Our cabinet-building customers run sensors, controllers and relays on 12 V and want a DIN rail switching power supply from us. We mould plastics and assemble electronics.

1. Volume is 100,000 a year, at a works cost of no more than €9.
2. Input is 100–240 V AC, 50/60 Hz. Output is 12 V at 3 A continuous, adjustable from the front between 11.5 and 14 V at the same power. It recovers by itself after an overload.
3. It takes up no more than 45 mm along the rail, 105 mm across it (release included) and 110 mm in depth. Mass is at most 300 g.
4. It fits IEC 60715 rails, 35 × 7.5 mm and 35 × 15 mm, with lips 1.0 and 1.5 mm thick. It goes on by hand and comes off with a screwdriver at no more than 25 N.
5. It stays on the rail when the front is knocked across the rail with 45 N. The case stays shut under a 100 N pull on its front.
6. It takes three mains conductors, two load circuits on each output pole and a signal pair, all 0.5–2.5 mm². Fitters tighten from the front to 0.5 N·m with a 0.6 × 3.5 mm blade, pushing with up to 100 N.
7. A lamp and a potential-free contact (24 V, 0.5 A) report a good output.
8. Cabinet air reaches 50 °C, pollution degree 2. No fan.
9. Protection is IP20. Insulation between mains and output is reinforced, with at least 6 mm creepage and a 3 kV test. Conducted noise meets EN 55032 class B.
10. Our moulds take at most four slides. Our board tester has one DC source and cannot feed both sides of an isolated circuit, yet every circuit board must pass a powered test on it.

# The design

**What the brief comes to**

The load is 12 V × 3 A = 36 W. I size for 3.33 A, or 40 W, and expect about 8 W of loss, which must leave without a fan.

The mechanical cases are:
- **Knock:** 45 N at the front acts 96.5 mm above the rail pad. The latch holds 32 mm from the pad's edge, so it sees 45 × 96.5 / 32 = 136 N. I use 140 N.
- **Terminal:** 0.5 N·m on an M2.5 screw gives about 0.5 / (0.2 × 0.0025) = 1,000 N of clamping force.
- **Screwdriver:** 100 N down on any screw.
- **Case:** 100 N pulling the front off.

**Fitting 40 W into 45 mm of rail**

| Choice | Taken | Alternative | Why it loses |
|---|---|---|---|
| Conversion | Flyback at 65 kHz | 50 Hz transformer | At 40 VA it weighs well over the 300 g allowed |
| Main board | Upright, square to the rail | Parallel to the rail | At the size limits it gets 41 × 101 mm, about 4,100 mm²; upright I have about 7,100 mm² |
| Terminals to main board | Second board and angled pin headers | Wires | Nine wires a unit is 900,000 a year to fit by hand, against the €9 |
| Controller | Own card | On the main board | It sits on the mains side, so one DC source cannot test it together with the output |
| Latch | Acetal slider, steel spring | Sprung tongue moulded on the case | Plastic under steady strain at 50 °C relaxes |
| Wire clamp | Rising cage | Screw bearing on the wire | The turning tip cuts strands |

The case is a deep body, open at the front, with a cap at 78.8 mm from the back. The main board slides down ribs in the body. The terminal board lies across it in four corner seats, and the cap's lip traps it. Mains enters at the lower end and 12 V leaves at the upper end.

**Letting the heat rise**

Each end has thirteen slots 2.9 mm high, with roughly 1,000 mm² of free area after the ribs. Air rises from end to end. Transistor and rectifier each have a 30 mm sink with six fins that run the same way. A narrow slot also keeps fingers out.

**Holding two kinds of rail**

The recess is 35.6 mm wide for a 35 mm rail. A fixed hook stands 2.5 mm into the recess, behind one lip. Its wedge rises to 0.9 mm below the pad's level, so a lip of either thickness is drawn up to the pad.

The slider's nose stands 2.2 mm into the recess. A 41° lead-in lets the rail push it back. A 60° ramp then wedges the lip, and a 1 mm flat below the ramp takes a hard pull without camming back. The stroke is 3.5 mm, which clears the nose by 1.3 mm.

The spring has 0.5 mm wire, a 2.3 mm mean coil and 19 active coils, so its rate is 79,000 × 0.5⁴ / (8 × 2.3³ × 19) = 2.7 N/mm. From 19 mm free it gives 8 N at 16 mm and 17 N at 12.5 mm, with the slider drawn.

**Nine clamps from one set of parts**

Three mains poles at 7.5 mm pitch and six output poles at 5 mm share one contact, one cage and one screw. That is 900,000 of each a year, which pays for dedicated tooling and serves the cost aim. The screw's tip stands on the contact and lifts the cage, so the clamping force stays in metal. The cage opens 3.5 mm on a mouth 2.55 mm wide. The screw's head rests on a shelf of the housing, which takes the screwdriver's push.

**Storing energy without saturating**

The transformer uses an ETD 29 core with 42 primary turns and a 0.42 mm gap. At the 2.15 A current limit the flux density is µ₀ × 42 × 2.15 / 0.00042 = 0.27 T. I estimate 0.29 T with fringing, against a limit of 0.3 T. That is too close to call: the tolerances of gap and current limit have to be worked in before release. Mains and output pins stand in rows 25.4 mm apart. The secondary wire is triple-insulated, and tape covers each winding.

A common-mode choke with live and neutral in separate sections deals with mains noise.

**Closing the case**

Four tabs on the cap carry barbs that reach 1.1 mm into windows in the body and stop 0.3 mm under its outside. Eight ribs behind the cap's rim keep a squeeze from freeing them. Screws would add cost and handling.

**Pieces and how they are made**

| Pieces | Material | Process | What it asks of the shape |
|---|---|---|---|
| Body, cap | ABS V0, cheaper than polycarbonate | Injection moulding, four slides each | 0.5° draft on the body's core; vents, grooves and windows face the slides |
| Slider | Acetal | Injection moulding, no slides | No undercuts; thick areas cored out |
| Terminal housings | PA6 V0 | Injection moulding | Pockets open below, with draft |
| Bobbins | PBT-GF30 V0 | Injection moulding | Drafted winding spaces and bores |
| Contacts | Brass C260, tinned | Stamping, bending | One flat outline, 0.8 mm inside bend radius |
| Cages | Steel DC01, case-hardened, plated | Stamping, folding, tapping | Constant 0.8 mm strip |
| Terminal screws | 23MnB4 | Cold heading, thread rolling | Thread run-out under the head |
| Cores | Ferrite | Pressing, firing; mating faces ground | One pressing direction |
| Latch spring | Spring steel | Coiling | Mean coil 4.6 times the wire |
| Solder pins | Brass C260, tinned | Cut from wire | Stock diameters of 1 and 2 mm |
| Windings | Copper, polyester tape | Machine winding | Room for leads beside the coils |
| Heat sinks | Aluminium 6063-T6, black anodised | Extrusion, sawing, drilling, tapping | One section for both |
| Labels | Polyester film | Die cutting | Rounded corners |
| Boards | FR4 | Etching, placing, soldering | Wide mains-to-output gap |

**Bought parts**

I buy the semiconductors, pin headers, M3 screws and washers, lamp, trimmer, relay, fuse, capacitors and small parts. The last four are not drawn, nor are the bridge and the controller's chip. The controller is to restart by itself after an overload. The trimmer and lamp sit behind holes in the front.

**Order of assembly**

1. Wind the transformer and chokes and bond their cores. Screw the semiconductors to their sinks.
2. Hang each cage on its contact, press both into the housing from below, and run the screw in from above.
3. Solder and test the three boards separately, then join them and set 12 V.
4. Lay the spring in the slider, lay both in the back of the body, and push them outward until the arms catch.
5. Lower the boards into the body and snap on the cap.
6. Burn in, test the insulation and apply the labels.

**Check against the brief**

| Need | Verdict |
|---|---|
| 1. €9 | Not costed. No loose wires, shared terminal parts, snap closure and ABS serve it |
| 2. Input, output, adjustment, recovery | To be tested; sized for 40 W |
| 3. Size | Met: 40.1 mm with the side sticker, 94.9 mm with the release drawn, 100 mm |
| 3. Mass | To be tested: the drawn pieces come to about 245 g, and the capacitors, relay, fuse and small parts should fit in the other 55 g |
| 4. Rails, fitting by hand | To be tested on both rails; I estimate 20–55 N to press it on |
| 4. Release, 25 N | To be tested: 17 N from the spring, plus friction |
| 5. Knock | To be tested: the body's slider lugs reach an estimated 24 MPa against the 25 MPa I allow in ABS, some 60% of yield when cool; the sum for a warm case is still to be done |
| 5. Pull on the front | To be tested after a change: the tabs reach an estimated 26 MPa, just over the same allowance but well under yield when cool. They must become about 5% wider; thicker ones would strain more as they snap in |
| 6. Wire size and count | Met: 3.5 × 2.55 mm mouths, nine clamps |
| 6. Torque and push | To be tested: the cage floor should collapse only at about 2,300 N. The blade passes the 3.75 mm between the nibs, but the 0.6 mm slot must be widened to give it clearance |
| 7. Lamp and contact | To be tested |
| 8. 50 °C without a fan | To be tested in a heat run |
| 9. IP20 | Met: no opening admits a 12 mm finger; screwdriver holes are at most 4.8 mm |
| 9. Creepage, 3 kV, noise | To be tested; I estimate 7.2 mm on the board |
| 10. Four slides | Met: body and cap take four each, two at the ends and two at the sides |
| 10. Board test | Open: each board can run from one source, but the mains filter, bridge, switch and clamp carry no current until the boards are joined. The main board needs a second test step that feeds its mains side alone |

I accept some trade-offs. The nibs over the terminal screws catch only 0.12 mm a side, because deeper ones would not strip from the mould; the thread holds the screws too. The outer ribs behind the cap's rim may whiten at their roots as it snaps on, so first articles need a look. This one stays open: ribs that whiten must be reshaped or moved. The fuse is soldered, so a fitter exchanges the whole unit.

design.py (build123d, millimetres) builds the pieces and their assembly, and ends with product, the parts list, where each made piece names the folder of its shop programs. Its other words: bodies: what moves as one, the first standing still; joins: how the copies of a body hold; joints: a tree, each at 0 in the pose drawn; holds_by: the pair that keeps a setting, or hand, or load; stops: copies that meet at the end of a range; couples: gears, screws, belts and cables; springs: their two ends; order: each copy with the way it comes from, and how far; show: about six seconds of the product at work; yearly: how many are made in a year; spec: the ratings, loads, sizes and flows of such a product; tools: tool points with their payload.

FILE: design.py
"""DIN rail switching power supply: 100-240 V in, 12 V 3.33 A out. It stands on its rail face, mains end at -x."""
from math import radians, sqrt, tan

from build123d import *


UP = (Align.CENTER, Align.CENTER, Align.MIN)
DOWN = (Align.CENTER, Align.CENTER, Align.MAX)
CUT = Mode.SUBTRACT

# Case
length, width, height, seam = 90, 40, 100, 78.8
wall, corner, inside_r, draft = 2, 1.2, 0.5, 0.5
play, slack = 0.2, 0.3  # clearance a side, and over a whole size
slope = tan(radians(draft))
lip_w, lip_h = 0.95, 1.3  # rebate of the seam
groove_w, groove_depth, groove_z, groove_pitch, louvre_depth = 2.9, 0.5, 13, 4.4, 1.2
groove_tips = [13.3, 16.2, 18.9, 21.1, 23, 24.7, 26.1, 27.3, 28.4, 29.4, 30.3, 31.1, 31.7]
vent_w, rib_pitch, rib_w, rib_x = 32, 11.7, 1.1, 40.9  # vents and the ribs behind them
window_w, window_h, window_pitch, window_top = 4.4, 3, 48.6, 73.9
barb, barb_w, barb_h, barb_land, barb_r = 1.2, 3.6, 2.1, 0.4, 0.5
tab_l, tab_w, tab_t, channel_depth, channel_l = 24.1, 9, 1, 0.6, 5.8  # snap tabs in channels of the wall
keeper_xs, keeper_t, keeper_h = (12, 30.6), 1.2, 2  # ribs behind the cap's rim
tab_y, keeper_y = width / 2 - wall + channel_depth - play / 2, width / 2 - wall - play
crown_r, cap_round, cap_draft, knee_z, knee_angle = 320, 1.5, 1, 91, 16
mains_hole, output_hole, trim_hole, lamp_hole = 4.8, 4.2, 3.8, 2
trim_x, lamp_x, control_y = 8.4, 20.5, 8
label_l, label_w, label_r, label_t = 66, 32, 3, 0.2
sticker_l, sticker_w, sticker_r, sticker_t, sticker_x, sticker_z = 51, 25.5, 3.5, 0.1, -4, 46

# Foot for the IEC 60715 top-hat rail, 35 x 7.5 or 15; the wedge closes to 0.9 from the pad, less than either lip
rail_x, rail_w, rail_z, hook_reach = -16.7, 35.6, 4, 2.5
hook_x = rail_x + rail_w
hook_tip = hook_x - hook_reach
hook_tip_z, hook_root_z, hook_slot, lead_in = 0.9, 2.6, 1.2, 0.5
hook_knee, hook_knee_z = 0.5, 1.9  # the wedge is hollowed here by 0.3, to seat the deep rail's 1.5 lip too
pad_x, pad_z, pad_ramp = 14.5, 3.5, 2.4

# Rail latch, measured from the edge of the recess
slider_l, slider_w, spine_w, head_w, head_l, flange_z = 29.7, 19, 14.2, 22, 10, 2.1
nose, nose_flat, nose_z, ramp_angle, stroke = 2.2, 1, 2.3, 60, 3.5
grip_x, grip_r, pry_x, pry_l, pry_w = -27, 30, -27.2, 6, 1.4
catch_x, arm_l, arm_t, arm_barb, arm_ramp, rake = -23.4, 11, 1.4, 0.8, 2.5, 0.25
hollow_x, hollow_pitch, hollow_size = -14, 7.8, (21, 2, 2.2)
lug_w, lug_pairs = 1.5, [(-5.5, 9, head_w), (-17, 4.5, slider_w)]  # middle, length, and width over the flanges
post_l, post_w, post_h = 3, 2.1, 2.4
spring_d, spring_wire, spring_l, spring_free, spring_x, spring_z = 2.8, 0.5, 16, 19, -18.4, 2.5

# Main board, and the terminal board that lies across it in four seats of the body
board_l, board_t, board_y, board_top, tongue_l = 84, 1.6, 13, 95.5, 64
guide_w, guide_pitch = 1.2, 76
floor = rail_z + wall
tail = board_t + 1.1  # length of all leads below the board's face
deck = seam - lip_h - slack  # the terminal board's face
seat_z, seat_w, waist_y = deck - board_t, 37.9, -14.5
notch_l, notch_h = 4.5, 1.8
link_x, link_y, link_pitch, link_pin, link_body = 29.5, 9, 2.54, 0.64, 2.5  # angled pin headers join the boards
mains_xs = [2 * k * link_pitch - link_x for k in range(3)]
output_xs = [link_x - k * link_pitch for k in range(6)]

# The controller's card, which is tested on its own supply before it is stood on the main board
card_l, card_h = 22, 20
card_xs = [(k - 3.5) * link_pitch for k in (0, 1, 2, 3, 4, 5, 7)]  # the empty place gives the start-up pin its creepage

# Screw terminals, IEC 60999, to 2.5 mm2
terminal_x, mains_pitch, output_pitch = 38.3, 7.5, 5
mains_ys = [(1 - k) * mains_pitch for k in range(3)]
mains_hollows = [mains_pitch / 2, -mains_pitch / 2]
output_ys = [(2.5 - k) * output_pitch for k in range(6)]
poles = [(-1, y) for y in mains_ys] + [(1, y) for y in output_ys]  # end of the case, and y
housing_end, housing_h, housing_back, housing_front = 3.5, 17.9, 5.6, 4.4
back_z, shoulder_z, roof_front, roof_back, web_hollow = 9, 13.6, 2.5, 2.9, 1.4
entry_w, entry_h, entry_z, funnel_l = 4, 5, 6.5, 0.9
cage_l, cage_w, cage_t, cage_r, cage_z = 5.6, 4.15, 0.8, 0.4, 4.3
opening, lap, guard_slit = 3.5, 0.05, 1.4
mouth_w = cage_w - 2 * cage_t
guard_w = mouth_w - 2 * cage_r
contact_t, contact_r, bar_w, leg_w, leg_h, pin_w = 0.8, 0.8, 2.2, 3.4, 5.5, 1.2
tooth_z, tooth_l, tooth_h, leg_grip = 2, 1.2, 0.2, 0.06  # the leg is pressed in, and its teeth bite into the housing
leg_x = -cage_l / 2 - play - contact_r - contact_t / 2
cage_h, cage_roof = opening + contact_t + 2 * lap, 2 * cage_t + lap
screw_d, screw_pitch, screw_l = 2.5, 0.45, 6.5
screw_head, screw_head_h, slot_w, slot_h = 4, 1.6, 0.6, 0.8
access_d, nib_gap, nib_r = 4.15, 3.75, 0.4  # for the ISO 2380 blade 0.6 x 3.5
screw_z = cage_z + cage_h - lap
pocket_h = screw_z + opening + cage_roof + slack

# Flyback transformer on an ETD 29 core
core_l, core_w, core_t, core_window, core_window_l, air_gap = 15.8, 29.8, 9.5, 22.7, 10.7, 0.42
bobbin_bore, bobbin_d, bobbin_l, flange_d, flange_t = 10, 11.8, 21.2, 21.6, 1
axis_h, standoff, pin_bar_h, pin_bar_w, pin_bar_l = 14.8, 3.4, 3.4, 5, 23
pin_d, pin_l, pin_point, pin_row, foot_w = 1, 8.7, 0.15, 12.7, 1.2
pin_hole = pin_d - 0.01  # the pin's knurl, which isn't drawn, holds it
tape_t, tape_w, lead_x, wrap_d, wrap_h = 0.2, 15, 8.5, 2.4, 2.8
wrap_z = standoff - play - wrap_h / 2
# Each winding: inner radius, build, width, lead diameter, and its pins; the secondary has two strands on each
windings = {"Primary": (bobbin_d / 2, 1.2, 13, 0.5, [(-pin_row, 7.5), (-pin_row, 2.5)])}
windings["Secondary"] = (sum(windings["Primary"][:2]) + tape_t, 1.8, 13, 1.4, [(pin_row, y) for y in (-7.5, -2.5, 2.5, 7.5)])
windings["Auxiliary"] = (sum(windings["Secondary"][:2]) + tape_t, 0.5, 6, 0.4, [(-pin_row, -2.5), (-pin_row, -7.5)])
bobbin_pins = [pin for *_, pins in windings.values() for pin in pins]

# Mains choke: two U cores in a bobbin of two sections
u_l, u_t, u_leg, u_window, u_chamfer = 9.2, 5, 3.2, 5.5, 0.2
choke_h, choke_wire, choke_build, section_w, partition = 11.5, 0.5, 3.6, 4, 1.6
tube_w, tube_h, tube_r, cheek_w, cheek_h, cheek_r = 7.1, 5.3, 1.4, 15.5, 13.7, 4
choke_bar_w, choke_pitch = 4, (14, 10)
choke_pins = [(x * choke_pitch[0] / 2, y * choke_pitch[1] / 2) for x in (1, -1) for y in (1, -1)]

# Output choke
rod_d, rod_l, coil_d, coil_l, coil_wire, coil_pitch = 5, 15, 7.7, 12.5, 1.2, 8

# Heat sinks and their insulated TO-220 packages
sink_l, sink_t = 30, 4
fins, fin_t, fin_l, fin_r, fin_pitch = 6, 1.2, 3, 0.4, 5.2
sink_h = (fins - 1) * fin_pitch + fin_t
sink_screw_z = 3.5 * fin_pitch + fin_t / 2
sink_pin_d, sink_pin_depth, sink_pin_pitch = 2, 4, 22
package_w, package_tab, washer_t, lock_t = 10.2, 2.6, 0.5, 1
package_leads = [(2.54, 2.8), (0, 6.5), (-2.54, 2.8)]  # the middle lead is cranked forward for creepage

# Lamp and trimmer
lamp_d, lamp_reach, rotor_d, rotor_l, control_z = 3, 2.5, 4, 4.5, 91
lamp_leads = [(-1.27, 0), (1.27, 0)]
trimmer_leads = [(-2.5, -1.25), (0, 1.25), (2.5, -1.25)]
control_h = board_y - control_y

# Places on the board (x, z)
transformer_at, choke_at, coil_at = (7, 44.5), (-21.5, 65.5), (31.8, 58)
switch_at, rectifier_at, card_at = (-15, 17), (24, 17), (-15, 38)
lamp_at, trimmer_at, links_at = (lamp_x, control_z), (trim_x, control_z), (0, deck + link_body / 2)
# Solder holes of these pieces: place, diameter, and the leads about the place
sink_pins = [(s * sink_pin_pitch / 2, -sink_t / 2) for s in (-1, 1)]
lands = {"J1": (links_at, 1.1, [(x, 0) for x in mains_xs]), "J2": (links_at, 1.1, [(x, 0) for x in output_xs]),
         "J7": (card_at, 1.1, [(0, x) for x in card_xs]),
         "T1": (transformer_at, 1.2, bobbin_pins), "L1": (choke_at, 1.2, choke_pins),
         "L2": (coil_at, 1.4, [(0, -coil_pitch / 2), (0, coil_pitch / 2)]),
         "Q1": (switch_at, 1.1, package_leads), "D5": (rectifier_at, 1.1, package_leads),
         "HS1": (switch_at, 2.2, sink_pins), "HS2": (rectifier_at, 2.2, sink_pins),
         "D8": (lamp_at, 0.9, lamp_leads), "RV1": (trimmer_at, 0.7, trimmer_leads)}
terminal_lands = {"J3": ((0, link_y), 1.1, [(x, 0) for x in mains_xs]), "J4": ((0, link_y), 1.1, [(x, 0) for x in output_xs]),
                  "J5": ((-terminal_x - leg_x, 0), 1.7, [(0, y) for y in mains_ys]),
                  "J6": ((terminal_x + leg_x, 0), 1.7, [(0, y) for y in output_ys])}
card_lands = {"J8": ((0, 0), 1.1, [(x, 0) for x in card_xs])}


def both_sides(edge):
    return edge + [(-x, y) for x, y in reversed(edge)]


def body_room():
    """The inside of the body; its floor rises over the rail and the latch, and a channel leads each snap tab to its window."""
    with BuildPart() as room:
        with BuildSketch(Plane.XY.offset(seam)) as mouth:
            RectangleRounded(length - 2 * wall, width - 2 * wall, corner)
        extrude(amount=wall - seam, taper=draft)
        fillet(room.edges().group_by(Axis.Z)[0], inside_r)
        with BuildSketch(Plane.XY.offset(wall)):
            with Locations((rail_x + rail_w / 2, 0)):
                Rectangle(rail_w + 2 * wall + 0.6, width)
            with Locations((-length / 2, 0)):
                Rectangle(length, head_w + 2 * wall + 1)
        extrude(amount=floor, taper=2 * draft, mode=CUT)
        with BuildPart() as upper:
            extrude(mouth.sketch, amount=floor - seam, taper=draft)
            fillet(upper.edges().group_by(Axis.Z)[0], inside_r)
        with BuildSketch(Plane.XY.offset(seam - channel_l)), GridLocations(window_pitch, 0, 2, 1):
            RectangleRounded(tab_w + 2 * slack, 2 * tab_y + play, slack)
        extrude(amount=channel_l, taper=-draft)
    return room.part


def lugs(low, high):
    """The slider's lugs between two heights; above them, the windows through which the core forms them."""
    with BuildPart() as blocks:
        for x, long, across in lug_pairs:
            with Locations((rail_x + x, 0, low)), GridLocations(0, across + 2 * play - lug_w, 1, 2):
                Box(long, lug_w, high - low, align=UP)
    return blocks.part


def hook_room():
    """The slot over the fixed hook, whose wedge draws the rail's lip up to the pad."""
    with BuildPart() as room:
        with BuildSketch(Plane.XZ):
            Polygon((hook_tip - play / 2, hook_tip_z), (hook_x - hook_knee, hook_knee_z), (hook_x, hook_root_z),
                    (hook_x, hook_root_z + hook_slot), (hook_tip - play / 2, pad_z), align=None)
        extrude(amount=width / 2 + 1, both=True, taper=-draft)
    return room.part


def make_body():
    with BuildPart() as body:
        with BuildSketch():
            RectangleRounded(length, width, corner)
        extrude(amount=seam)
        add(body_room(), mode=CUT)
        with BuildSketch(Plane.XY.offset(seam)):
            RectangleRounded(length - 2 * lip_w, width - 2 * lip_w, corner)
        extrude(amount=-lip_h - slack, mode=CUT)
        # Graded grooves on both sides run round the corners into the vents
        levels = [groove_z + k * groove_pitch for k in range(len(groove_tips))]
        for side in (1, -1):
            with BuildSketch(Plane.XZ.offset(side * width / 2)):
                for z, left, right in zip(levels, groove_tips, reversed(groove_tips)):
                    with Locations((-left - length / 4, z), (right + length / 4, z)):
                        SlotOverall(length / 2, groove_w)
            extrude(amount=-side * groove_depth, mode=CUT)
        with BuildSketch(*[Plane.XY.offset(z) for z in levels]):
            with GridLocations(length, 0, 2, 1):
                Rectangle(2 * wall, width)
            RectangleRounded(length - 2 * louvre_depth, width - 2 * groove_depth, corner / 2, mode=CUT)
        extrude(amount=groove_w / 2, both=True, mode=CUT)
        with Locations(*[(0, 0, z) for z in levels]), GridLocations(length, 0, 2, 1):
            Box(4 * wall, vent_w, groove_w, mode=CUT)
        # Three ribs tie the louvres; the board slides down between the third and a rib of the side wall
        with BuildPart():
            with BuildSketch(Plane.XY.offset(seam)), GridLocations(length, rib_pitch, 2, 3):
                Rectangle(length - 2 * rib_x, rib_w)
            extrude(amount=wall - seam, taper=-draft)
            with BuildSketch(Plane.XY.offset(seat_z)), Locations((0, board_y + board_t + play + (seat_z - floor) * slope)):
                with GridLocations(guide_pitch, 0, 2, 1):
                    Rectangle(guide_w, 1.5 * wall, align=(Align.CENTER, Align.MIN))
            extrude(amount=wall - seat_z, taper=-draft)
            Box(length - 2 * louvre_depth, width, seat_z, align=UP, mode=Mode.INTERSECT)
        # Seats for the terminal board's corners, level with the ribs
        seat_l = (length - tongue_l) / 2 - wall
        with BuildSketch(Plane.XY.offset(seat_z)), GridLocations(tongue_l + seat_l, 0, 2, 1):
            RectangleRounded(seat_l, seat_w, corner / 2)
        extrude(amount=board_t, mode=CUT)
        # A keeper on each side of each window backs the cap's rim, so that a squeeze can't free the barbs
        with BuildPart():
            with BuildSketch(Plane.XY.offset(seam + keeper_h)), Locations(*both_sides([(x, keeper_y - keeper_t) for x in keeper_xs])):
                Rectangle(guide_w, 1.5 * keeper_t, align=(Align.CENTER, Align.MIN))
            extrude(amount=wall - seam - keeper_h, taper=-draft)
            with BuildSketch(Plane.YZ):
                Polygon((keeper_y, deck), (width, deck), (width, seam + keeper_h),
                        (keeper_y - lead_in, seam + keeper_h), (keeper_y, seam + lead_in), align=None)
            extrude(amount=length, both=True, mode=CUT)
            mirror(about=Plane.XZ)
        with Locations((0, 0, window_top)), GridLocations(window_pitch, width, 2, 2):
            Box(window_w, 3 * wall, window_h, align=DOWN, mode=CUT)
        # Rail recess: floor and pad are flat from side to side
        with BuildSketch(Plane.XZ):
            Polygon((rail_x - lead_in, -lead_in), (hook_tip + lead_in, -lead_in), (hook_tip, lead_in), (hook_tip, pad_z),
                    (pad_x, pad_z), (pad_x - pad_ramp, rail_z), (rail_x, rail_z), align=None)
        extrude(amount=width, both=True, mode=CUT)
        add(hook_room(), mode=CUT)
        # Latch channel: the two ends of its neck stop the slider
        with BuildSketch():
            with Locations((rail_x + 1, 0)):
                Rectangle(slider_l, head_w + 2 * play, align=(Align.MAX, Align.CENTER))
            catch, stop, edge = rail_x + catch_x, rail_x - head_l - stroke, slider_w / 2
            with BuildSketch(mode=CUT):
                Polygon((catch + rake * play, edge + play), (stop, edge + play), (stop, edge + wall), (catch + rake * wall, edge + wall), align=None)
                mirror(about=Plane.XZ)
        extrude(amount=rail_z, taper=draft, mode=CUT)
        add(lugs(0, flange_z - play))
        add(lugs(flange_z - play, floor), mode=CUT)
        with Locations((rail_x + spring_x - post_l / 2, 0, rail_z)):
            Box(post_l, post_w, post_h, align=DOWN)
        # Scoop that leads a screwdriver into the slider's slot
        with BuildSketch(Plane.XZ):
            Polygon((-length / 2, rail_z), (rail_x + pry_x + pry_w / 2, rail_z), (-length / 2, groove_z - groove_w), align=None)
        extrude(amount=pry_l / 2 + 1, both=True, mode=CUT)
    return body.part


def crown(depth):
    """All that lies more than depth under the cap's bowed face; origin at the seam."""
    with BuildPart() as drum:
        with Locations((0, 0, height - seam - crown_r)):
            Cylinder(crown_r - depth, 2 * width, rotation=(90, 0, 0))
    return drum.part


def cap_form(inset):
    """The cap's outside, or with an inset its inside."""
    knee, top = knee_z - seam, height - seam + 1
    lean, x, y = tan(radians(cap_draft)), length / 2 - inset, width / 2 - inset
    with BuildPart() as form:
        with BuildSketch(Plane.XZ):
            end = [(x, 0), (x - knee * lean, knee), (x - knee * lean - (top - knee) * tan(radians(knee_angle)), top)]
            Polygon(*both_sides(end), align=None)
        extrude(amount=width, both=True)
        with BuildSketch(Plane.YZ):
            Trapezoid(2 * y, top, 90 - cap_draft, align=(Align.CENTER, Align.MIN))
        extrude(amount=length, both=True, mode=Mode.INTERSECT)
        add(crown(inset), mode=Mode.INTERSECT)
        edges = [e for e in form.edges() if e.center().Z > knee + 1 or (e.center().Z > 1 and abs(e.center().Y) > 1)]
        fillet(edges, cap_round - inset / 3)
    return form.part


def make_cap():
    top, catch = height - seam, window_top - seam - play / 2
    with BuildPart() as cap:
        add(cap_form(0))
        add(cap_form(wall), mode=CUT)
        with BuildSketch():
            RectangleRounded(length - 2 * lip_w - slack, width - 2 * lip_w - slack, corner)
            RectangleRounded(length - 2 * wall, width - 2 * wall, corner / 2, mode=CUT)
            with GridLocations(window_pitch, 0, 2, 1):
                Rectangle(tab_w + wall, width, mode=CUT)
        extrude(amount=-lip_h)
        # Four snap tabs; the lip stops short of them, so that they bend from the seam, and the walls give with them
        with BuildSketch(Plane.XY.offset(catch - barb_land)):
            with GridLocations(window_pitch, 2 * tab_y + lead_in - tab_t, 2, 2):
                Rectangle(tab_w, tab_t + lead_in)
        extrude(amount=tab_l, taper=-draft)
        with BuildPart(mode=CUT) as relief:
            with GridLocations(window_pitch, 2 * tab_y + 2 * wall, 2, 2):
                Box(tab_w + wall, 2 * wall, tab_l, align=DOWN)
            fillet(relief.edges().filter_by(Axis.X), lead_in)
        # Each ends in a ramped barb with round corners, which stands just under the body's outside
        with BuildPart():
            with BuildSketch(Plane.XZ.offset(tab_y - tab_t)) as tips, Locations((0, catch)):
                with GridLocations(window_pitch, 0, 2, 1):
                    Rectangle(barb_w, barb_h, align=(Align.CENTER, Align.MAX))
                fillet(tips.vertices().group_by(Axis.Y)[0], barb_r)
            extrude(amount=tab_t + barb)
            with BuildSketch(Plane.YZ), Locations((-tab_y, catch - barb_h)):
                Polygon((0, 0), (-barb, barb_h - barb_land), (-barb, 0), align=None)
            extrude(amount=length, both=True, mode=CUT)
            mirror(about=Plane.XZ)
        # Label recess, holes in the face, and wire windows in the ends
        with BuildPart(mode=CUT):
            with BuildSketch():
                RectangleRounded(label_l + 2 * play, label_w + 2 * play, label_r + play)
            extrude(amount=top + 1)
            add(crown(label_t), mode=CUT)
        with BuildSketch(Plane.XY.offset(top)):
            with Locations(*[(-terminal_x, y) for y in mains_ys]):
                Circle(mains_hole / 2)
            with Locations(*[(terminal_x, y) for y in output_ys]):
                Circle(output_hole / 2)
            with Locations((trim_x, control_y)):
                Circle(trim_hole / 2)
            with Locations((lamp_x, control_y)):
                Circle(lamp_d / 2 + play)
        extrude(amount=-3 * wall, mode=CUT)
        with Locations(*[(end * length / 2, y, deck + entry_z - seam) for end, y in poles]):
            Box(3 * wall, entry_w, entry_h, mode=CUT)
    return cap.part


def make_label():
    with BuildPart() as label:
        with BuildSketch():
            RectangleRounded(label_l, label_w, label_r)
            for x, d in ((trim_x, trim_hole), (lamp_x, lamp_hole)):
                with Locations((x, control_y)):
                    Circle(d / 2, mode=CUT)
        extrude(amount=height - seam + 1)
        add(crown(0), mode=Mode.INTERSECT)
        add(crown(label_t), mode=CUT)
    return label.part


def make_sticker():
    with BuildPart() as sticker:
        with BuildSketch():
            RectangleRounded(sticker_l, sticker_w, sticker_r)
        extrude(amount=sticker_t)
    return sticker.part


def make_slider():
    top, edge, spine = rail_z - play / 2, slider_w / 2, spine_w / 2
    with BuildPart() as slider:
        # The nose's lead-in starts at the edge of the recess, outside the rail's lip
        # Above it, a flat that a pull can't cam back takes either lip, and a ramp wedges the rail against floor and hook
        with BuildSketch(Plane.XZ):
            root = nose - nose_flat
            Polygon((-head_l, play), (0, play), (nose, flange_z), (nose, nose_z), (root, nose_z),
                    (root - (top - nose_z) / tan(radians(ramp_angle)), top), (-head_l, top), align=None)
        extrude(amount=edge, both=True)
        with Locations((-head_l, 0, play)):
            Box(slider_l - head_l, spine_w, top - play, align=(Align.MAX, Align.CENTER, Align.MIN))
        # Flanges: the head's carry the nose's load and stop the pull, and two hooked arms stop the return
        with BuildSketch(Plane.XY.offset(flange_z)):
            head = [(-play, 0), (-play, head_w / 2), (-head_l, head_w / 2), (-head_l, edge)]
            hook = [(catch_x, edge), (catch_x + rake * arm_barb, edge + arm_barb), (catch_x - lead_in, edge + arm_barb)]
            arm = [(catch_x - arm_ramp, edge), (catch_x - arm_ramp, edge - arm_t), (catch_x + arm_l, edge - arm_t), (catch_x + arm_l, spine)]
            Polygon(*head, *hook, *arm, (grip_x, spine), (grip_x, edge), (-slider_l, edge), (-slider_l, 0), align=None)
            mirror(about=Plane.XZ)
        extrude(amount=top - flange_z)
        # The spring's pocket, and a groove that lets the body's post in
        with Locations((spring_x + spring_l, 0, top)):
            pocket = (Align.MAX, Align.CENTER, Align.MAX)
            Box(spring_free + slack, spring_d + slack, top - spring_z + spring_d / 2, align=pocket, mode=CUT)
            Box(slider_l, post_w + slack, post_h, align=pocket, mode=CUT)
        with Locations((hollow_x, 0, top)), GridLocations(0, hollow_pitch, 1, 2):
            Box(*hollow_size, align=DOWN, mode=CUT)
        with Locations((pry_x, 0)):
            Box(pry_w, pry_l, top, align=UP, mode=CUT)
        with Locations((grip_r - slider_l, 0)):
            Cylinder(grip_r, rail_z, align=UP, mode=Mode.INTERSECT)
    return slider.part


def make_spring():
    """The room that the coils fill at the fitted length."""
    with BuildPart() as spring:
        Cylinder(spring_d / 2, spring_l, align=UP)
        Hole(spring_d / 2 - spring_wire)
    return spring.part


def housing_room(ys, hollows):
    """The pockets for cages and contacts, open below."""
    with BuildPart() as room:
        with BuildSketch(Plane.XY.offset(pocket_h)):
            for y, w in [(y, cage_w + slack / 2) for y in ys] + [(y, web_hollow) for y in hollows]:
                with Locations((0, y)):
                    Rectangle(cage_l + slack, w)
        extrude(amount=-pocket_h, taper=-draft)
        with BuildSketch(Plane.XY.offset(screw_z)), Locations(*[(0, y) for y in ys]):
            Rectangle(contact_t / 2 - leg_x, bar_w, align=(Align.MAX, Align.CENTER))
        extrude(amount=-screw_z, taper=-draft)
        with Locations(*[(leg_x, y) for y in ys]):
            Box(contact_t, leg_w - leg_grip, leg_h, align=UP)
    return room.part


def make_housing(ys, hollows=()):
    """A terminal housing with a pole at each y; wires enter from +x."""
    wide = ys[0] - ys[-1] + 2 * housing_end
    with BuildPart() as housing:
        for z, front, back in ((0, housing_front, housing_back), (back_z, housing_front - play / 2, housing_back - play / 2),
                               (shoulder_z, housing_front - play, housing_front), (housing_h, roof_front, roof_back)):
            with BuildSketch(Plane.XY.offset(z)), Locations((front, 0)):
                Rectangle(front + back, wide - 2 * z * slope, align=(Align.MAX, Align.CENTER))
        loft(ruled=True)
        add(housing_room(ys, hollows), mode=CUT)
        # Each screw's head snaps past two nibs onto a shelf, which takes the screwdriver's push
        with Locations(*[(0, y, screw_z + screw_l) for y in ys]):
            Cylinder(access_d / 2, housing_h, align=UP, mode=CUT)
            Hole((screw_d + slack) / 2)
            with Locations((0, 0, screw_head_h + nib_r)), GridLocations(nib_gap + 2 * nib_r, 0, 2, 1):
                Cylinder(nib_r, mouth_w, rotation=(90, 0, 0))
        # A funnel leads to each mouth, which is open from the cage's floor to the bar
        for y in ys:
            mouth = (cage_z + opening / 2, mouth_w, opening + slack)
            for x, (z, w, h) in ((cage_l / 2, mouth), (housing_front - funnel_l, mouth), (housing_front, (entry_z, entry_w, entry_h))):
                with BuildSketch(Plane.YZ.offset(x)), Locations((y, z)):
                    Rectangle(w, h)
            loft(ruled=True, mode=CUT)
    return housing.part


def make_mains_housing():
    return make_housing(mains_ys, mains_hollows)


def make_output_housing():
    return make_housing(output_ys)


def make_contact():
    """A current bar through the cage, bent down into a toothed leg that ends in a solder pin."""
    with BuildPart() as contact:
        with BuildSketch(Plane.XZ):
            with BuildLine():
                z = screw_z - contact_t / 2
                FilletPolyline((cage_l / 2, z), (leg_x, z), (leg_x, 0), radius=contact_r + contact_t / 2)
            trace(line_width=contact_t)
        extrude(amount=bar_w / 2, both=True)
        with BuildSketch(Plane.YZ.offset(leg_x)):
            Rectangle(pin_w, tail, align=(Align.CENTER, Align.MAX))
            Rectangle(leg_w, leg_h, align=(Align.CENTER, Align.MIN))
            tooth = [(leg_w / 2 + tooth_h, tooth_z), (leg_w / 2, tooth_z + tooth_l)]
            Polygon(*both_sides(tooth), align=None)
        extrude(amount=contact_t / 2, both=True)
    return contact.part


def make_cage():
    """A frame folded from strip and tapped through its lapped ends; its floor lifts the wire against the bar."""
    side, low, bend = (cage_w - cage_t) / 2, -cage_t / 2, cage_r + cage_t / 2
    inner, outer, front = cage_h + cage_t / 2, cage_h + cage_roof - cage_t / 2, (cage_l - cage_t) / 2
    with BuildPart() as cage:
        with BuildSketch(Plane.YZ):
            with BuildLine():
                FilletPolyline((guard_w / 2, inner), (-side, inner), (-side, low), (side, low), (side, outer), (-cage_w / 2, outer), radius=bend)
            trace(line_width=cage_t)
        extrude(amount=cage_l / 2, both=True)
        # The floor's front end is bent down as a guard, which shuts the mouth under the rising cage
        with Locations((cage_l / 2, 0, cage_r)):
            Box(2 * guard_slit, cage_w, opening, align=DOWN, mode=CUT)
        with BuildSketch(Plane.XZ):
            with BuildLine():
                FilletPolyline((0, low), (front, low), (front, -opening), radius=bend)
            trace(line_width=cage_t)
        extrude(amount=guard_w / 2, both=True)
        with Locations((0, 0, cage_h - cage_r)):
            Cylinder(screw_d / 2, 2 * cage_roof, align=UP, mode=CUT)
    return cage.part


def make_terminal_screw():
    with BuildPart() as screw:
        Cylinder(screw_d / 2, screw_l, align=UP)
        with Locations((0, 0, screw_l)):
            Cylinder(screw_head / 2, screw_head_h, align=UP)
        chamfer(screw.edges().sort_by(Axis.Z)[-1], 0.1)
        with Locations((0, 0, screw_l + screw_head_h)):
            Box(screw_head, slot_w, slot_h, align=DOWN, mode=CUT)
    return screw.part


def drilled_board(edge, holes):
    with BuildPart() as board:
        with BuildSketch() as outline:
            Polygon(*edge, align=None)
            fillet(outline.vertices(), 0.6)
            for at, d, leads in holes.values():
                with Locations(at), Locations(*leads):
                    Circle(d / 2, mode=CUT)
        extrude(amount=board_t)
    return board.part


def make_board():
    """The terminal board lies on its two shoulders; one is notched for the pin of the nearest pole."""
    x, low = tongue_l / 2, seat_z - notch_h
    edge = both_sides([(board_l / 2, floor), (board_l / 2, seat_z), (x, seat_z), (x, board_top)])
    edge[2:3] = [(x + notch_l, seat_z), (x + notch_l, low), (x, low)]
    return drilled_board(edge, lands)


def make_terminal_board():
    inner, outer, side = tongue_l / 2 + slack, length / 2 - wall - play, (seat_w - slack) / 2
    edge = [(inner, waist_y), (inner, -side), (outer, -side), (outer, side), (inner, side), (inner, board_y - slack)]
    return drilled_board(both_sides(edge), terminal_lands)


def make_control_card():
    foot = board_y - link_y - slack
    return drilled_board(both_sides([(card_l / 2, foot - card_h), (card_l / 2, foot)]), card_lands)


def make_link(xs):
    """Right-angle pin header, 2.54 grid."""
    with BuildPart() as link:
        with Locations(((xs[0] + xs[-1]) / 2, board_y - link_y - link_body / 2)):
            Box(abs(xs[0] - xs[-1]) + link_body, link_body, link_body, align=UP)
        with Locations(*[(x, -link_pin / 2, (link_body + link_pin) / 2) for x in xs]):
            elbow = (Align.CENTER, Align.MIN, Align.MAX)
            Box(link_pin, link_pin, (link_body + link_pin) / 2 + tail, align=elbow)
            Box(link_pin, board_y - link_y + link_pin / 2 + tail, link_pin, align=elbow)
    return link.part


def make_core_half(stock=0):
    """Half of the core; the legs end at x = 0, and stock is left on them for grinding."""
    along_x = dict(align=UP, rotation=(0, 90, 0))
    with BuildPart() as core:
        with Locations((-stock, 0)):
            Box(core_l + stock, core_w, core_t, align=(Align.MIN, Align.CENTER, Align.CENTER))
            Cylinder(core_window / 2, core_window_l + stock, **along_x, mode=CUT)
        with Locations((-stock if stock else air_gap / 2, 0)):
            Cylinder(core_t / 2 - 0.02, core_window_l + 1, **along_x)
    return core.part


def make_bobbin():
    inside, end = bobbin_l / 2 - flange_t, bobbin_l / 2
    with BuildPart() as bobbin:
        with BuildSketch(Plane.YZ.offset(inside)):
            Circle(flange_d / 2)
            Rectangle(0.8 * flange_d, axis_h - standoff - 1, align=(Align.CENTER, Align.MAX))
        extrude(amount=flange_t)
        with BuildSketch(Plane.YZ.offset(inside)), Locations((0, -axis_h)):
            Rectangle(pin_bar_l, standoff + pin_bar_h, align=(Align.CENTER, Align.MIN))
        extrude(amount=pin_bar_w, taper=draft)
        with Locations((0, 0, -axis_h)):
            Box(2 * bobbin_l, pin_bar_l - 2 * foot_w, standoff, align=UP, mode=CUT)
        with BuildSketch():
            Rectangle(2 * inside, 2 * flange_d)
        extrude(amount=axis_h + 1, both=True, taper=-draft, mode=CUT)
        with Locations(Plane.YZ):
            Cylinder(bobbin_d / 2, end, align=UP)
            Cone(bobbin_bore / 2, bobbin_bore / 2 + end * slope, end, align=UP, mode=CUT)  # for the ETD 29 leg
        mirror(about=Plane.YZ)
        with Locations(*[(x, y, -axis_h - tail) for x, y in bobbin_pins]):
            Cylinder(pin_hole / 2, pin_l, align=UP, mode=CUT)
    return bobbin.part


def make_bobbin_pin():
    with BuildPart() as pin:
        Cylinder(pin_d / 2, pin_l, align=UP)
        chamfer(pin.edges().filter_by(GeomType.CIRCLE), pin_point)
    return pin.part


def wire_end(d, *way):
    """A winding's lead, which passes under the flange, and its wrap on the pin."""
    with BuildPart() as end:
        with BuildLine() as path:
            FilletPolyline(*way, radius=0.9)
        with BuildSketch(Plane(path.line @ 0, z_dir=path.line % 0)):
            Circle(d / 2)
        sweep(path=path.line)
        with Locations(way[-1]):
            Cylinder(wrap_d / 2, wrap_h)
            Cylinder(pin_d / 2, wrap_h, mode=CUT)
    return end.part


def make_winding(name):
    """The room that a winding fills, and its leads."""
    r, build, wide, lead, pins = windings[name]
    low = wrap_z - axis_h
    with BuildPart() as winding:
        with BuildSketch(Plane.YZ):
            Circle(r + build)
            Circle(r, mode=CUT)
        extrude(amount=wide / 2, both=True)
        for x, y in pins:
            end, out = x / pin_row, 0.6 * y
            z = -sqrt((r + build / 2) ** 2 - out ** 2)
            add(wire_end(lead, (0, out, z), (end * lead_x, out, z), (end * lead_x, out, low), (x, y, low)))
    return winding.part


def make_tape(name):
    """Three turns of adhesive polyester tape over a winding."""
    r = sum(windings[name][:2])
    with BuildPart() as tape:
        with BuildSketch(Plane.YZ):
            Circle(r + tape_t)
            Circle(r, mode=CUT)
        extrude(amount=tape_w / 2, both=True)
    return tape.part


def make_core_tape():
    with BuildPart() as tape:
        with BuildSketch():
            RectangleRounded(2 * (core_l + tape_t), core_w + 2 * tape_t, tape_t)
            Rectangle(2 * core_l, core_w, mode=CUT)
        extrude(amount=core_t / 2, both=True)
    return tape.part


def make_choke_core(stock=0):
    """A U core; the legs end at x = 0, and stock is left on them for grinding."""
    with BuildPart() as core:
        with BuildSketch(Plane.XZ), Locations((0, (u_leg + u_window) / 2)):
            RectangleRounded(2 * u_l, u_window + 2 * u_leg, 1)
            RectangleRounded(2 * (u_l - u_leg), u_window, 0.3, mode=CUT)
        extrude(amount=u_t / 2, both=True)
        chamfer(core.faces().filter_by(Axis.Y).edges(), u_chamfer)
        split(bisect_by=Plane.YZ.offset(-stock))
    return core.part


def make_choke_bobbin():
    inside = partition / 2 + section_w
    with BuildPart() as bobbin:
        with BuildSketch(Plane.YZ):
            RectangleRounded(cheek_w, cheek_h, cheek_r)
        extrude(amount=inside + flange_t)
        with BuildSketch(Plane.YZ.offset(inside)), Locations((0, -choke_h)):
            Rectangle(cheek_w, standoff + pin_bar_h, align=(Align.CENTER, Align.MIN))
        extrude(amount=choke_bar_w, taper=draft)
        with Locations((0, 0, -choke_h)):
            Box(2 * u_l, cheek_w - 2 * foot_w, standoff, align=UP, mode=CUT)
        with BuildSketch(), Locations((inside - section_w / 2, 0)):
            Rectangle(section_w, 2 * cheek_w)
        extrude(amount=choke_h + 1, both=True, taper=-draft, mode=CUT)
        with BuildSketch(Plane.YZ):
            RectangleRounded(tube_w, tube_h, tube_r)
        extrude(amount=inside + flange_t)
        fillet(bobbin.edges(Select.NEW), inside_r)
        with BuildSketch(Plane.YZ):
            RectangleRounded(u_t + play, u_leg + play, inside_r)
        extrude(amount=inside + flange_t, taper=-draft, mode=CUT)
        mirror(about=Plane.YZ)
        with Locations(*[(x, y, -choke_h - tail) for x, y in choke_pins]):
            Cylinder(pin_hole / 2, pin_l, align=UP, mode=CUT)
    return bobbin.part


def make_choke_winding():
    x, low = (partition + section_w) / 2, wrap_z - choke_h
    with BuildPart() as winding:
        with BuildSketch(Plane.YZ.offset(x)):
            RectangleRounded(tube_w + 2 * choke_build, tube_h + 2 * choke_build, tube_r + choke_build)
            RectangleRounded(tube_w, tube_h, tube_r, mode=CUT)
        extrude(amount=section_w / 2, both=True)
        fillet([e for side in winding.faces().filter_by(Axis.X) for e in side.inner_wires()[0].edges()], inside_r)
        for pin_x, y in choke_pins[:2]:
            add(wire_end(choke_wire, (x, y, 0), (x, y, low), (pin_x, y, low)))
    return winding.part


def make_choke_rod():
    with BuildPart() as rod:
        Cylinder(rod_d / 2, rod_l, align=UP)
    return rod.part


def make_choke_coil():
    with BuildPart() as coil:
        with Locations((0, 0, rod_l / 2)):
            Cylinder(coil_d / 2, coil_l)
            Hole((rod_d + slack) / 2)
        for end in (1, -1):
            with Locations((0, end * coil_pitch / 2, -tail)):
                Cylinder(coil_wire / 2, tail + rod_l / 2 + end * (coil_l / 2 - coil_wire), align=UP)
    return coil.part


def make_heat_sink():
    with BuildPart() as sink:
        with BuildSketch(Plane.YZ) as section:
            Rectangle(sink_t, sink_h, align=(Align.MAX, Align.MIN))
            with Locations((-sink_t - fin_l / 2, sink_h / 2)), GridLocations(0, fin_pitch, 1, fins):
                Rectangle(fin_l, fin_t)
            fillet(section.vertices(), fin_r)
        extrude(amount=sink_l / 2, both=True)
        with Locations((0, 0, sink_screw_z)):
            Cylinder(3 / 2, 2 * sink_t, rotation=(90, 0, 0), mode=CUT)  # M3, for the TO-220 tab
        with Locations(*sink_pins):
            Cylinder(sink_pin_d / 2 - 0.015, sink_pin_depth + 1, align=UP, mode=CUT)  # the pin's knurl isn't drawn
    return sink.part


def make_sink_pin():
    with BuildPart() as pin:
        Cylinder(sink_pin_d / 2, sink_pin_depth + tail, align=UP)
        chamfer(pin.edges().filter_by(GeomType.CIRCLE), pin_point)
    return pin.part


def make_package():
    """Insulated TO-220, upright, its back on y = 0."""
    foot, back = sink_screw_z - 12.6, (Align.CENTER, Align.MIN, Align.MIN)
    with BuildPart() as package:
        with Locations((0, 0, foot)):
            Box(package_w, package_tab, 15.9, align=back)
            Box(package_w, 4.7, 9.2, align=back)
        with Locations((0, 0, sink_screw_z)):
            Cylinder(1.6, 10, rotation=(90, 0, 0), mode=CUT)
        root = package_leads[0][1]
        for x, y in package_leads:
            with BuildSketch(Plane.YZ.offset(x)):
                lead = [(root, foot), (root, foot - 1), (y, 1), (y, -tail)]
                Polygon(*[(u - 0.25, v) for u, v in lead], *[(u + 0.25, v) for u, v in reversed(lead)], align=None)
            extrude(amount=0.4, both=True)
    return package.part


def make_sink_screw():
    with BuildPart() as screw:
        Cylinder(2.8, 2.4, align=UP)
        fillet(screw.edges().sort_by(Axis.Z)[-1], 1.2)
        with Locations(screw.faces().sort_by(Axis.Z)[-1]), PolarLocations(0, 2, angular_range=180):
            Box(3, 0.6, 1.6, align=DOWN, mode=CUT)
        Cylinder(1.5, 8, align=DOWN)
    return screw.part


def make_washer(bore, outside, thick):
    # The lock washer is drawn pressed flat and without its split
    with BuildPart() as washer:
        Cylinder(outside / 2, thick, align=UP)
        Hole(bore / 2)
    return washer.part


def make_lamp():
    """3 mm lamp, its leads bent so that it shines along the board."""
    with BuildPart() as lamp:
        with Locations(Plane((0, lamp_reach, control_h), z_dir=(0, 1, 0))):
            Cylinder(1.9, 1, align=UP)
            Cylinder(lamp_d / 2, 5.3, align=UP)
        fillet(lamp.edges().sort_by(Axis.Y)[-1], 1.4)
        with Locations(*[(x, y, control_h) for x, y in lamp_leads]):
            Box(0.5, lamp_reach, 0.5, align=(Align.CENTER, Align.MIN, Align.MAX))
            Box(0.5, 0.5, control_h + tail, align=DOWN)
    return lamp.part


def make_trimmer():
    with BuildPart() as trimmer:
        Box(7, 4.6, control_h + 3.5, align=UP)
        with Locations(Plane((0, 0, control_h), z_dir=(0, 1, 0))):
            Cylinder(rotor_d / 2 + 0.05, rotor_l, align=UP, mode=CUT)
        with Locations(*trimmer_leads):
            Cylinder(0.25, tail, align=DOWN)
    return trimmer.part


def make_trimmer_rotor():
    with BuildPart() as rotor:
        Cylinder(rotor_d / 2, rotor_l, align=UP)
        with Locations((0, 0, rotor_l)), PolarLocations(0, 2, angular_range=180):
            Box(3, 0.7, 1.2, align=DOWN, mode=CUT)
    return rotor.part


def on_board(at, above=0):
    """A place on the board's face, z pointing away from the board."""
    return Location((at[0], board_y - above, at[1]), (90, 0, 0))

if __name__ == "__main__":
    transformer, choke = on_board(transformer_at, axis_h), on_board(choke_at, choke_h)
    card = Location((card_at[0] + link_body / 2, link_y, card_at[1]), (0, -90, 0))
    sinks = [on_board(switch_at), on_board(rectifier_at)]
    tabs = [place * Location((0, package_tab, sink_screw_z), (-90, 0, 0)) for place in sinks]
    terminals = [Location((end * terminal_x, y, deck), (0, 0, 90 - 90 * end)) for end, y in poles]
    cage, screw, contact, pin, sink_pin = make_cage(), make_terminal_screw(), make_contact(), make_bobbin_pin(), make_sink_pin()
    assembly = Compound(children=[
        Location() * make_body(),  # Body-1
        Pos(0, 0, seam) * make_cap(),  # Cap-1
        Pos(0, 0, seam) * make_label(),  # Label-1
        Location((sticker_x, -width / 2, sticker_z), (90, 0, 0)) * make_sticker(),  # Sticker-1
        Pos(rail_x, 0, 0) * make_slider(),  # Slider-1
        Location((rail_x + spring_x, 0, spring_z), (0, 90, 0)) * make_spring(),  # Spring-1
        on_board((0, 0), -board_t) * make_board(),  # Board-1
        Pos(0, 0, seat_z) * make_terminal_board(),  # Terminal board-1
        Pos(0, link_y, deck) * make_link(mains_xs),  # Mains header-1
        Pos(0, link_y, deck) * make_link(output_xs),  # Output header-1
        card * Pos(0, 0, -board_t) * make_control_card(),  # Control card-1
        card * make_link(card_xs),  # Control header-1
        Location((-terminal_x, 0, deck), (0, 0, 180)) * make_mains_housing(),  # Mains housing-1
        Pos(terminal_x, 0, deck) * make_output_housing(),  # Output housing-1
        *[place * Pos(0, 0, cage_z) * cage for place in terminals],  # Cage
        *[place * Pos(0, 0, screw_z) * screw for place in terminals],  # Terminal screw
        *[place * contact for place in terminals],  # Contact
        transformer * make_bobbin(),  # Bobbin-1
        *[on_board(at) * Pos(x, y, -tail) * pin for at, _, leads in (lands["T1"], lands["L1"]) for x, y in leads],  # Bobbin pin
        transformer * make_winding("Primary"),  # Primary winding-1
        transformer * make_tape("Primary"),  # Primary tape-1
        transformer * make_winding("Secondary"),  # Secondary winding-1
        transformer * make_tape("Secondary"),  # Secondary tape-1
        transformer * make_winding("Auxiliary"),  # Auxiliary winding-1
        transformer * make_tape("Auxiliary"),  # Auxiliary tape-1
        *[transformer * Rot(0, 0, turn) * make_core_half() for turn in (0, 180)],  # Core half
        transformer * make_core_tape(),  # Core tape-1
        choke * make_choke_bobbin(),  # Choke bobbin-1
        *[choke * Rot(0, 0, turn) * make_choke_core() for turn in (0, 180)],  # Choke core
        *[choke * Rot(0, 0, turn) * make_choke_winding() for turn in (0, 180)],  # Choke winding
        on_board(coil_at) * make_choke_rod(),  # Choke rod-1
        on_board(coil_at) * make_choke_coil(),  # Choke coil-1
        *[place * make_heat_sink() for place in sinks],  # Heat sink
        *[place * Pos(x, y, -tail) * sink_pin for place in sinks for x, y in sink_pins],  # Sink pin
        sinks[0] * make_package(),  # Transistor-1
        sinks[1] * make_package(),  # Rectifier-1
        *[place * make_washer(3.2, 6, washer_t) for place in tabs],  # Flat washer
        *[place * Pos(0, 0, washer_t) * make_washer(3.1, 5.6, lock_t) for place in tabs],  # Lock washer
        *[place * Pos(0, 0, washer_t + lock_t) * make_sink_screw() for place in tabs],  # Sink screw
        on_board(lamp_at) * make_lamp(),  # LED-1
        on_board(trimmer_at) * make_trimmer(),  # Trimmer-1
        Pos(trim_x, control_y, control_z) * make_trimmer_rotor(),  # Trimmer rotor-1
    ])


def made(material, finish, *names, **more):
    return {name: {"folder": name.lower().replace(" ", "_"), "material": material, "finish": finish, **more} for name in names}


def thread(male, start, end):
    return [{"male": male, "d": screw_d, "pitch": screw_pitch, "from": [0, 0, start], "to": [0, 0, end]}]


def put(copies, way=None, travel=30):
    return {"put": copies.split(", ")} | ({"from": way, "travel": travel} if way else {})


def wound(copy):
    return {"put": [copy], "in_place": "wound"}


def terminal_block(housing, end):
    """Each cage is hung on its contact, both are pressed into the housing from below, and the screw goes in from above."""
    steps = [put(f"{housing}-1")]
    for k in [k for k, pole in clamps if pole[0] == end]:
        steps += [{"group": f"clamp {k}", "steps": [put(f"Contact-{k}"), put(f"Cage-{k}", [end, 0, 0])]},
                  put(f"@clamp {k}", BELOW), put(f"Terminal screw-{k}", ABOVE)]
    return {"group": housing, "steps": steps}


def pinned(bobbin):
    return [put(bobbin), put(", ".join(f"Bobbin pin-{k}" for k, (own, _) in wraps if own == bobbin), BEHIND)]


def cooled(device, k):
    return {"group": device, "steps": [put(f"Heat sink-{k}"), put(f"Sink pin-{2 * k - 1}, Sink pin-{2 * k}", BEHIND),
                                       put(f"{device}-1", ABOVE),
                                       *[put(f"{name}-{k}", ABOVE) for name in ("Flat washer", "Lock washer", "Sink screw")]]}


ABOVE, BELOW, FRONT, BEHIND = [0, 0, 1], [0, 0, -1], [0, -1, 0], [0, 1, 0]
clamps = list(enumerate(poles, 1))
wraps = list(enumerate([("Bobbin-1", f"{name} winding-1") for name, (*_, pins) in windings.items() for _ in pins]
                       + [("Choke bobbin-1", f"Choke winding-{k}") for k in (1, 1, 2, 2)], 1))
shut = 360 * opening / screw_pitch
trimmer_name = "trimmer potentiometer 1k 0.5 W, 7 mm, side adjust"

product = {
    "name": "DIN rail switching power supply 12 V 40 W",
    "yearly": 100000,
    "pieces": {
        **made("ABS V0", "#56abc5 plastic", "Body"),
        **made("ABS V0", "#eeece0 plastic", "Cap"),
        **made("polyester film", "#fbfbe4 plastic", "Label"),
        **made("polyester film", "#f1f0f3 plastic", "Sticker"),
        **made("acetal (POM)", "white plastic", "Slider"),
        **made("spring steel", "steel", "Spring"),
        **made("FR4", "green plastic", "Board", "Terminal board", "Control card"),
        **made("PA6 V0", "#2f7d4a plastic", "Mains housing", "Output housing"),
        **made("steel DC01", "zinc steel", "Cage", threads=thread(False, cage_h, cage_h + cage_roof)),
        **made("bolt steel 23MnB4", "zinc steel", "Terminal screw", threads=thread(True, 0, screw_l - screw_pitch)),
        **made("brass C260", "tin", "Contact", "Bobbin pin", "Sink pin"),
        **made("PBT-GF30 V0", "black plastic", "Bobbin", "Choke bobbin"),
        **made("copper winding", "copper", *[f"{name} winding" for name in windings], "Choke winding", "Choke coil"),
        **made("insulation winding", "yellow plastic", *[f"{name} tape" for name in windings], "Core tape"),
        **made("ceramic ferrite MnZn", "dark grey ferrite", "Core half", "Choke core"),
        **made("ceramic ferrite NiZn", "dark grey ferrite", "Choke rod"),
        **made("aluminium 6063-T6", "black anodised aluminium", "Heat sink"),
        # Both sit on thermal paste, which isn't drawn
        "Transistor": {"bought": "MOSFET 800 V 8 A 0.6 ohm, insulated TO-220, 1 W lost", "finish": "black plastic", "grams": 2},
        "Rectifier": {"bought": "dual trench Schottky diode 100 V 30 A, insulated TO-220, 1.6 W lost", "finish": "black plastic", "grams": 2},
        "Mains header": {"bought": "right-angle pin header, 3 pins at 5.08, 250 V 3 A", "finish": "black plastic", "grams": 0.3},
        "Output header": {"bought": "right-angle pin header, 6 pins at 2.54, 3 A a pin", "finish": "black plastic", "grams": 0.4},
        "Control header": {"bought": "right-angle pin header, 8 places at 2.54 with the seventh empty, 3 A a pin", "finish": "black plastic", "grams": 0.5},
        "Sink screw": {"bought": "ISO7045 M3x8"},
        "Flat washer": {"bought": "small washer M3, ISO 7092, 3.2 x 6 x 0.5", "finish": "zinc steel", "grams": 0.08},
        "Lock washer": {"bought": "spring lock washer M3, DIN 7980, square section, 3.1 x 5.6 x 1", "finish": "zinc steel", "grams": 0.1},
        "LED": {"bought": "green 3 mm LED 2 V 20 mA, leads formed", "finish": "#2c5a3c plastic", "grams": 0.2},
        "Trimmer": {"bought": trimmer_name, "finish": "blue plastic", "grams": 0.5},
        "Trimmer rotor": {"bought": trimmer_name, "finish": "white plastic", "grams": 0.1},
    },
    "bodies": {"case": ["Body-1"], "slider": ["Slider-1"], "rotor": ["Trimmer rotor-1"],
               **{f"screw {k}": [f"Terminal screw-{k}"] for k, _ in clamps}, **{f"cage {k}": [f"Cage-{k}"] for k, _ in clamps}},
    "joins": [
        ["Cap-1", "Body-1", "snap"], ["Slider-1", "Body-1", "snap"], ["Label-1", "Cap-1", "glue"], ["Sticker-1", "Body-1", "glue"],
        *[[f"{name}-{k}", "Output housing-1" if end > 0 else "Mains housing-1", how] for k, (end, _) in clamps
          for name, how in (("Contact", "press"), ("Terminal screw", "snap"))],
        *[[f"Contact-{k}", "Terminal board-1", "solder"] for k, _ in clamps],
        *[[f"{side} header-1", board, "solder"] for side in ("Mains", "Output") for board in ("Board-1", "Terminal board-1")],
        *[["Control header-1", board, "solder"] for board in ("Board-1", "Control card-1")],
        *[[f"{name}-1", "Board-1", "solder"] for name in ("Choke coil", "Transistor", "Rectifier", "LED", "Trimmer")],
        *[[f"Bobbin pin-{k}", other, how] for k, (bobbin, winding) in wraps
          for other, how in ((bobbin, "press"), (winding, "solder"), ("Board-1", "solder"))],
        *[[f"{name} tape-1", f"{name} winding-1", "glue"] for name in windings],
        ["Primary winding-1", "Bobbin-1", "glue"], ["Secondary winding-1", "Primary tape-1", "glue"],
        ["Auxiliary winding-1", "Secondary tape-1", "glue"], ["Core half-1", "Core half-2", "glue"],
        *[[f"Core half-{k}", other, "glue"] for k in (1, 2) for other in ("Bobbin-1", "Core tape-1")],
        *[[f"Choke {name}-{k}", "Choke bobbin-1", "glue"] for name in ("winding", "core") for k in (1, 2)],
        ["Choke core-1", "Choke core-2", "glue"], ["Choke rod-1", "Choke coil-1", "glue"],
        *[[f"Sink pin-{k + 1}", other, how] for k in range(4) for other, how in ((f"Heat sink-{k // 2 + 1}", "press"), ("Board-1", "solder"))],
    ],
    "joints": [
        {"name": "latch", "type": "slide", "on": "case", "moves": "slider", "at": [rail_x, 0, spring_z], "axis": [-1, 0, 0], "range": [0, stroke]},
        {"name": "trim", "type": "hinge", "on": "case", "moves": "rotor", "at": [trim_x, control_y, control_z], "axis": BELOW,
         "range": [-90, 150], "holds_by": ["Trimmer rotor-1", "Trimmer-1"]},
        # The screws run from open to shut on no wire; on a wire, thread friction keeps them tight
        *[{"name": f"screw {k}", "type": "hinge", "on": "case", "moves": f"screw {k}", "axis": BELOW, "range": [0, shut],
           "at": [end * terminal_x, y, deck + screw_z + screw_l]} for k, (end, y) in clamps],
        *[{"name": f"cage {k}", "type": "slide", "on": "case", "moves": f"cage {k}", "axis": ABOVE, "range": [0, opening],
           "at": [end * terminal_x, y, deck + cage_z]} for k, (end, y) in clamps],
    ],
    "couples": [{"follows": f"cage {k}", "drive": f"screw {k}", "ratio": screw_pitch / 360,
                 "between": [f"Cage-{k}", f"Terminal screw-{k}"]} for k, _ in clamps],
    "stops": [*[{"joint": "latch", "at": at, "between": ["Slider-1", "Body-1"]} for at in (0, stroke)],
              *[{"joint": f"cage {k}", "at": at, "between": [f"Cage-{k}", f"Contact-{k}"]} for k, _ in clamps for at in (0, opening)]],
    "springs": [{"copy": "Spring-1", "from": ["case", [rail_x + spring_x, 0, spring_z]],
                 "to": ["slider", [rail_x + spring_x + spring_l, 0, spring_z]]}],
    "order": [
        put("Body-1"),
        {"group": "latch", "steps": [put("Slider-1"), put("Spring-1", ABOVE)]},
        {"put": ["@latch"], "path": [[arm_ramp - catch_x, 0, 0], [0, 0, -10]]},
        {"group": "electronics", "steps": [
            put("Board-1"),
            {"group": "transformer", "steps": [
                *pinned("Bobbin-1"), *[wound(f"{name} {layer}-1") for name in windings for layer in ("winding", "tape")],
                put("Core half-1", [1, 0, 0]), put("Core half-2", [-1, 0, 0]), wound("Core tape-1")]},
            put("@transformer", FRONT),
            {"group": "mains choke", "steps": [*pinned("Choke bobbin-1"), wound("Choke winding-1"), wound("Choke winding-2"),
                                               put("Choke core-1", [1, 0, 0]), put("Choke core-2", [-1, 0, 0])]},
            put("@mains choke", FRONT),
            {"group": "output choke", "steps": [put("Choke coil-1"), put("Choke rod-1", FRONT)]},
            put("@output choke", FRONT),
            cooled("Transistor", 1), put("@Transistor", FRONT), cooled("Rectifier", 2), put("@Rectifier", FRONT),
            {"group": "controller", "steps": [put("Control card-1"), put("Control header-1", [-1, 0, 0])]},
            put("@controller", FRONT),
            put("LED-1", FRONT), put("Trimmer-1, Trimmer rotor-1", FRONT),
            {"group": "terminals", "steps": [
                put("Terminal board-1"), put("Mains header-1, Output header-1", ABOVE),
                terminal_block("Mains housing", -1), put("@Mains housing", ABOVE),
                terminal_block("Output housing", 1), put("@Output housing", ABOVE)]},
            put("@terminals", FRONT, width)]},
        put("@electronics", ABOVE, height), put("Cap-1", ABOVE), put("Label-1", ABOVE), put("Sticker-1", FRONT),
    ],
    "show": [{"move": {"latch": stroke}, "seconds": 0.8}, {"move": {"latch": 0}, "seconds": 0.4},
             {"move": {f"screw {k}": shut / 2 for k, _ in clamps}, "seconds": 2.5},
             {"light": True, "seconds": 1}, {"move": {"trim": 120}, "seconds": 1.3}],
    # The input is 100 to 240 V, 50 or 60 Hz, 1.1 A; amps and watts are the 12 V output's
    "spec": {"size": [length / 2 - rail_x + slider_l, width, height], "volts": 230, "amps": 3.33, "hz": 50,
             "watts": 40, "watts_lost": 8, "ip": 20, "grams": 260,
             "loads": [{"joint": "latch", "newtons": 30}, {"joint": "screw 3", "newton_metres": 0.5},
                       *[{"on": f"Terminal screw-{k}", "newtons": 100, "way": BELOW} for k in (1, 3, 9)],
                       {"on": "Slider-1", "newtons": 140, "way": BELOW, "at": [rail_x + nose - nose_flat, 0, nose_z]},
                       {"on": "Cap-1", "newtons": 100, "way": ABOVE}],
             "mates": [["Body-1", "DIN foot"], ["Core half-1", "ETD core 29"], ["Bobbin-1", "ETD bobbin 29"]],
             # With the latch drawn, the unit tilts about its fixed hook before it lifts off
             "swap": {"pull": ABOVE, "grip": "Body-1", "release": "latch", "live": False, "tools": True}},
}
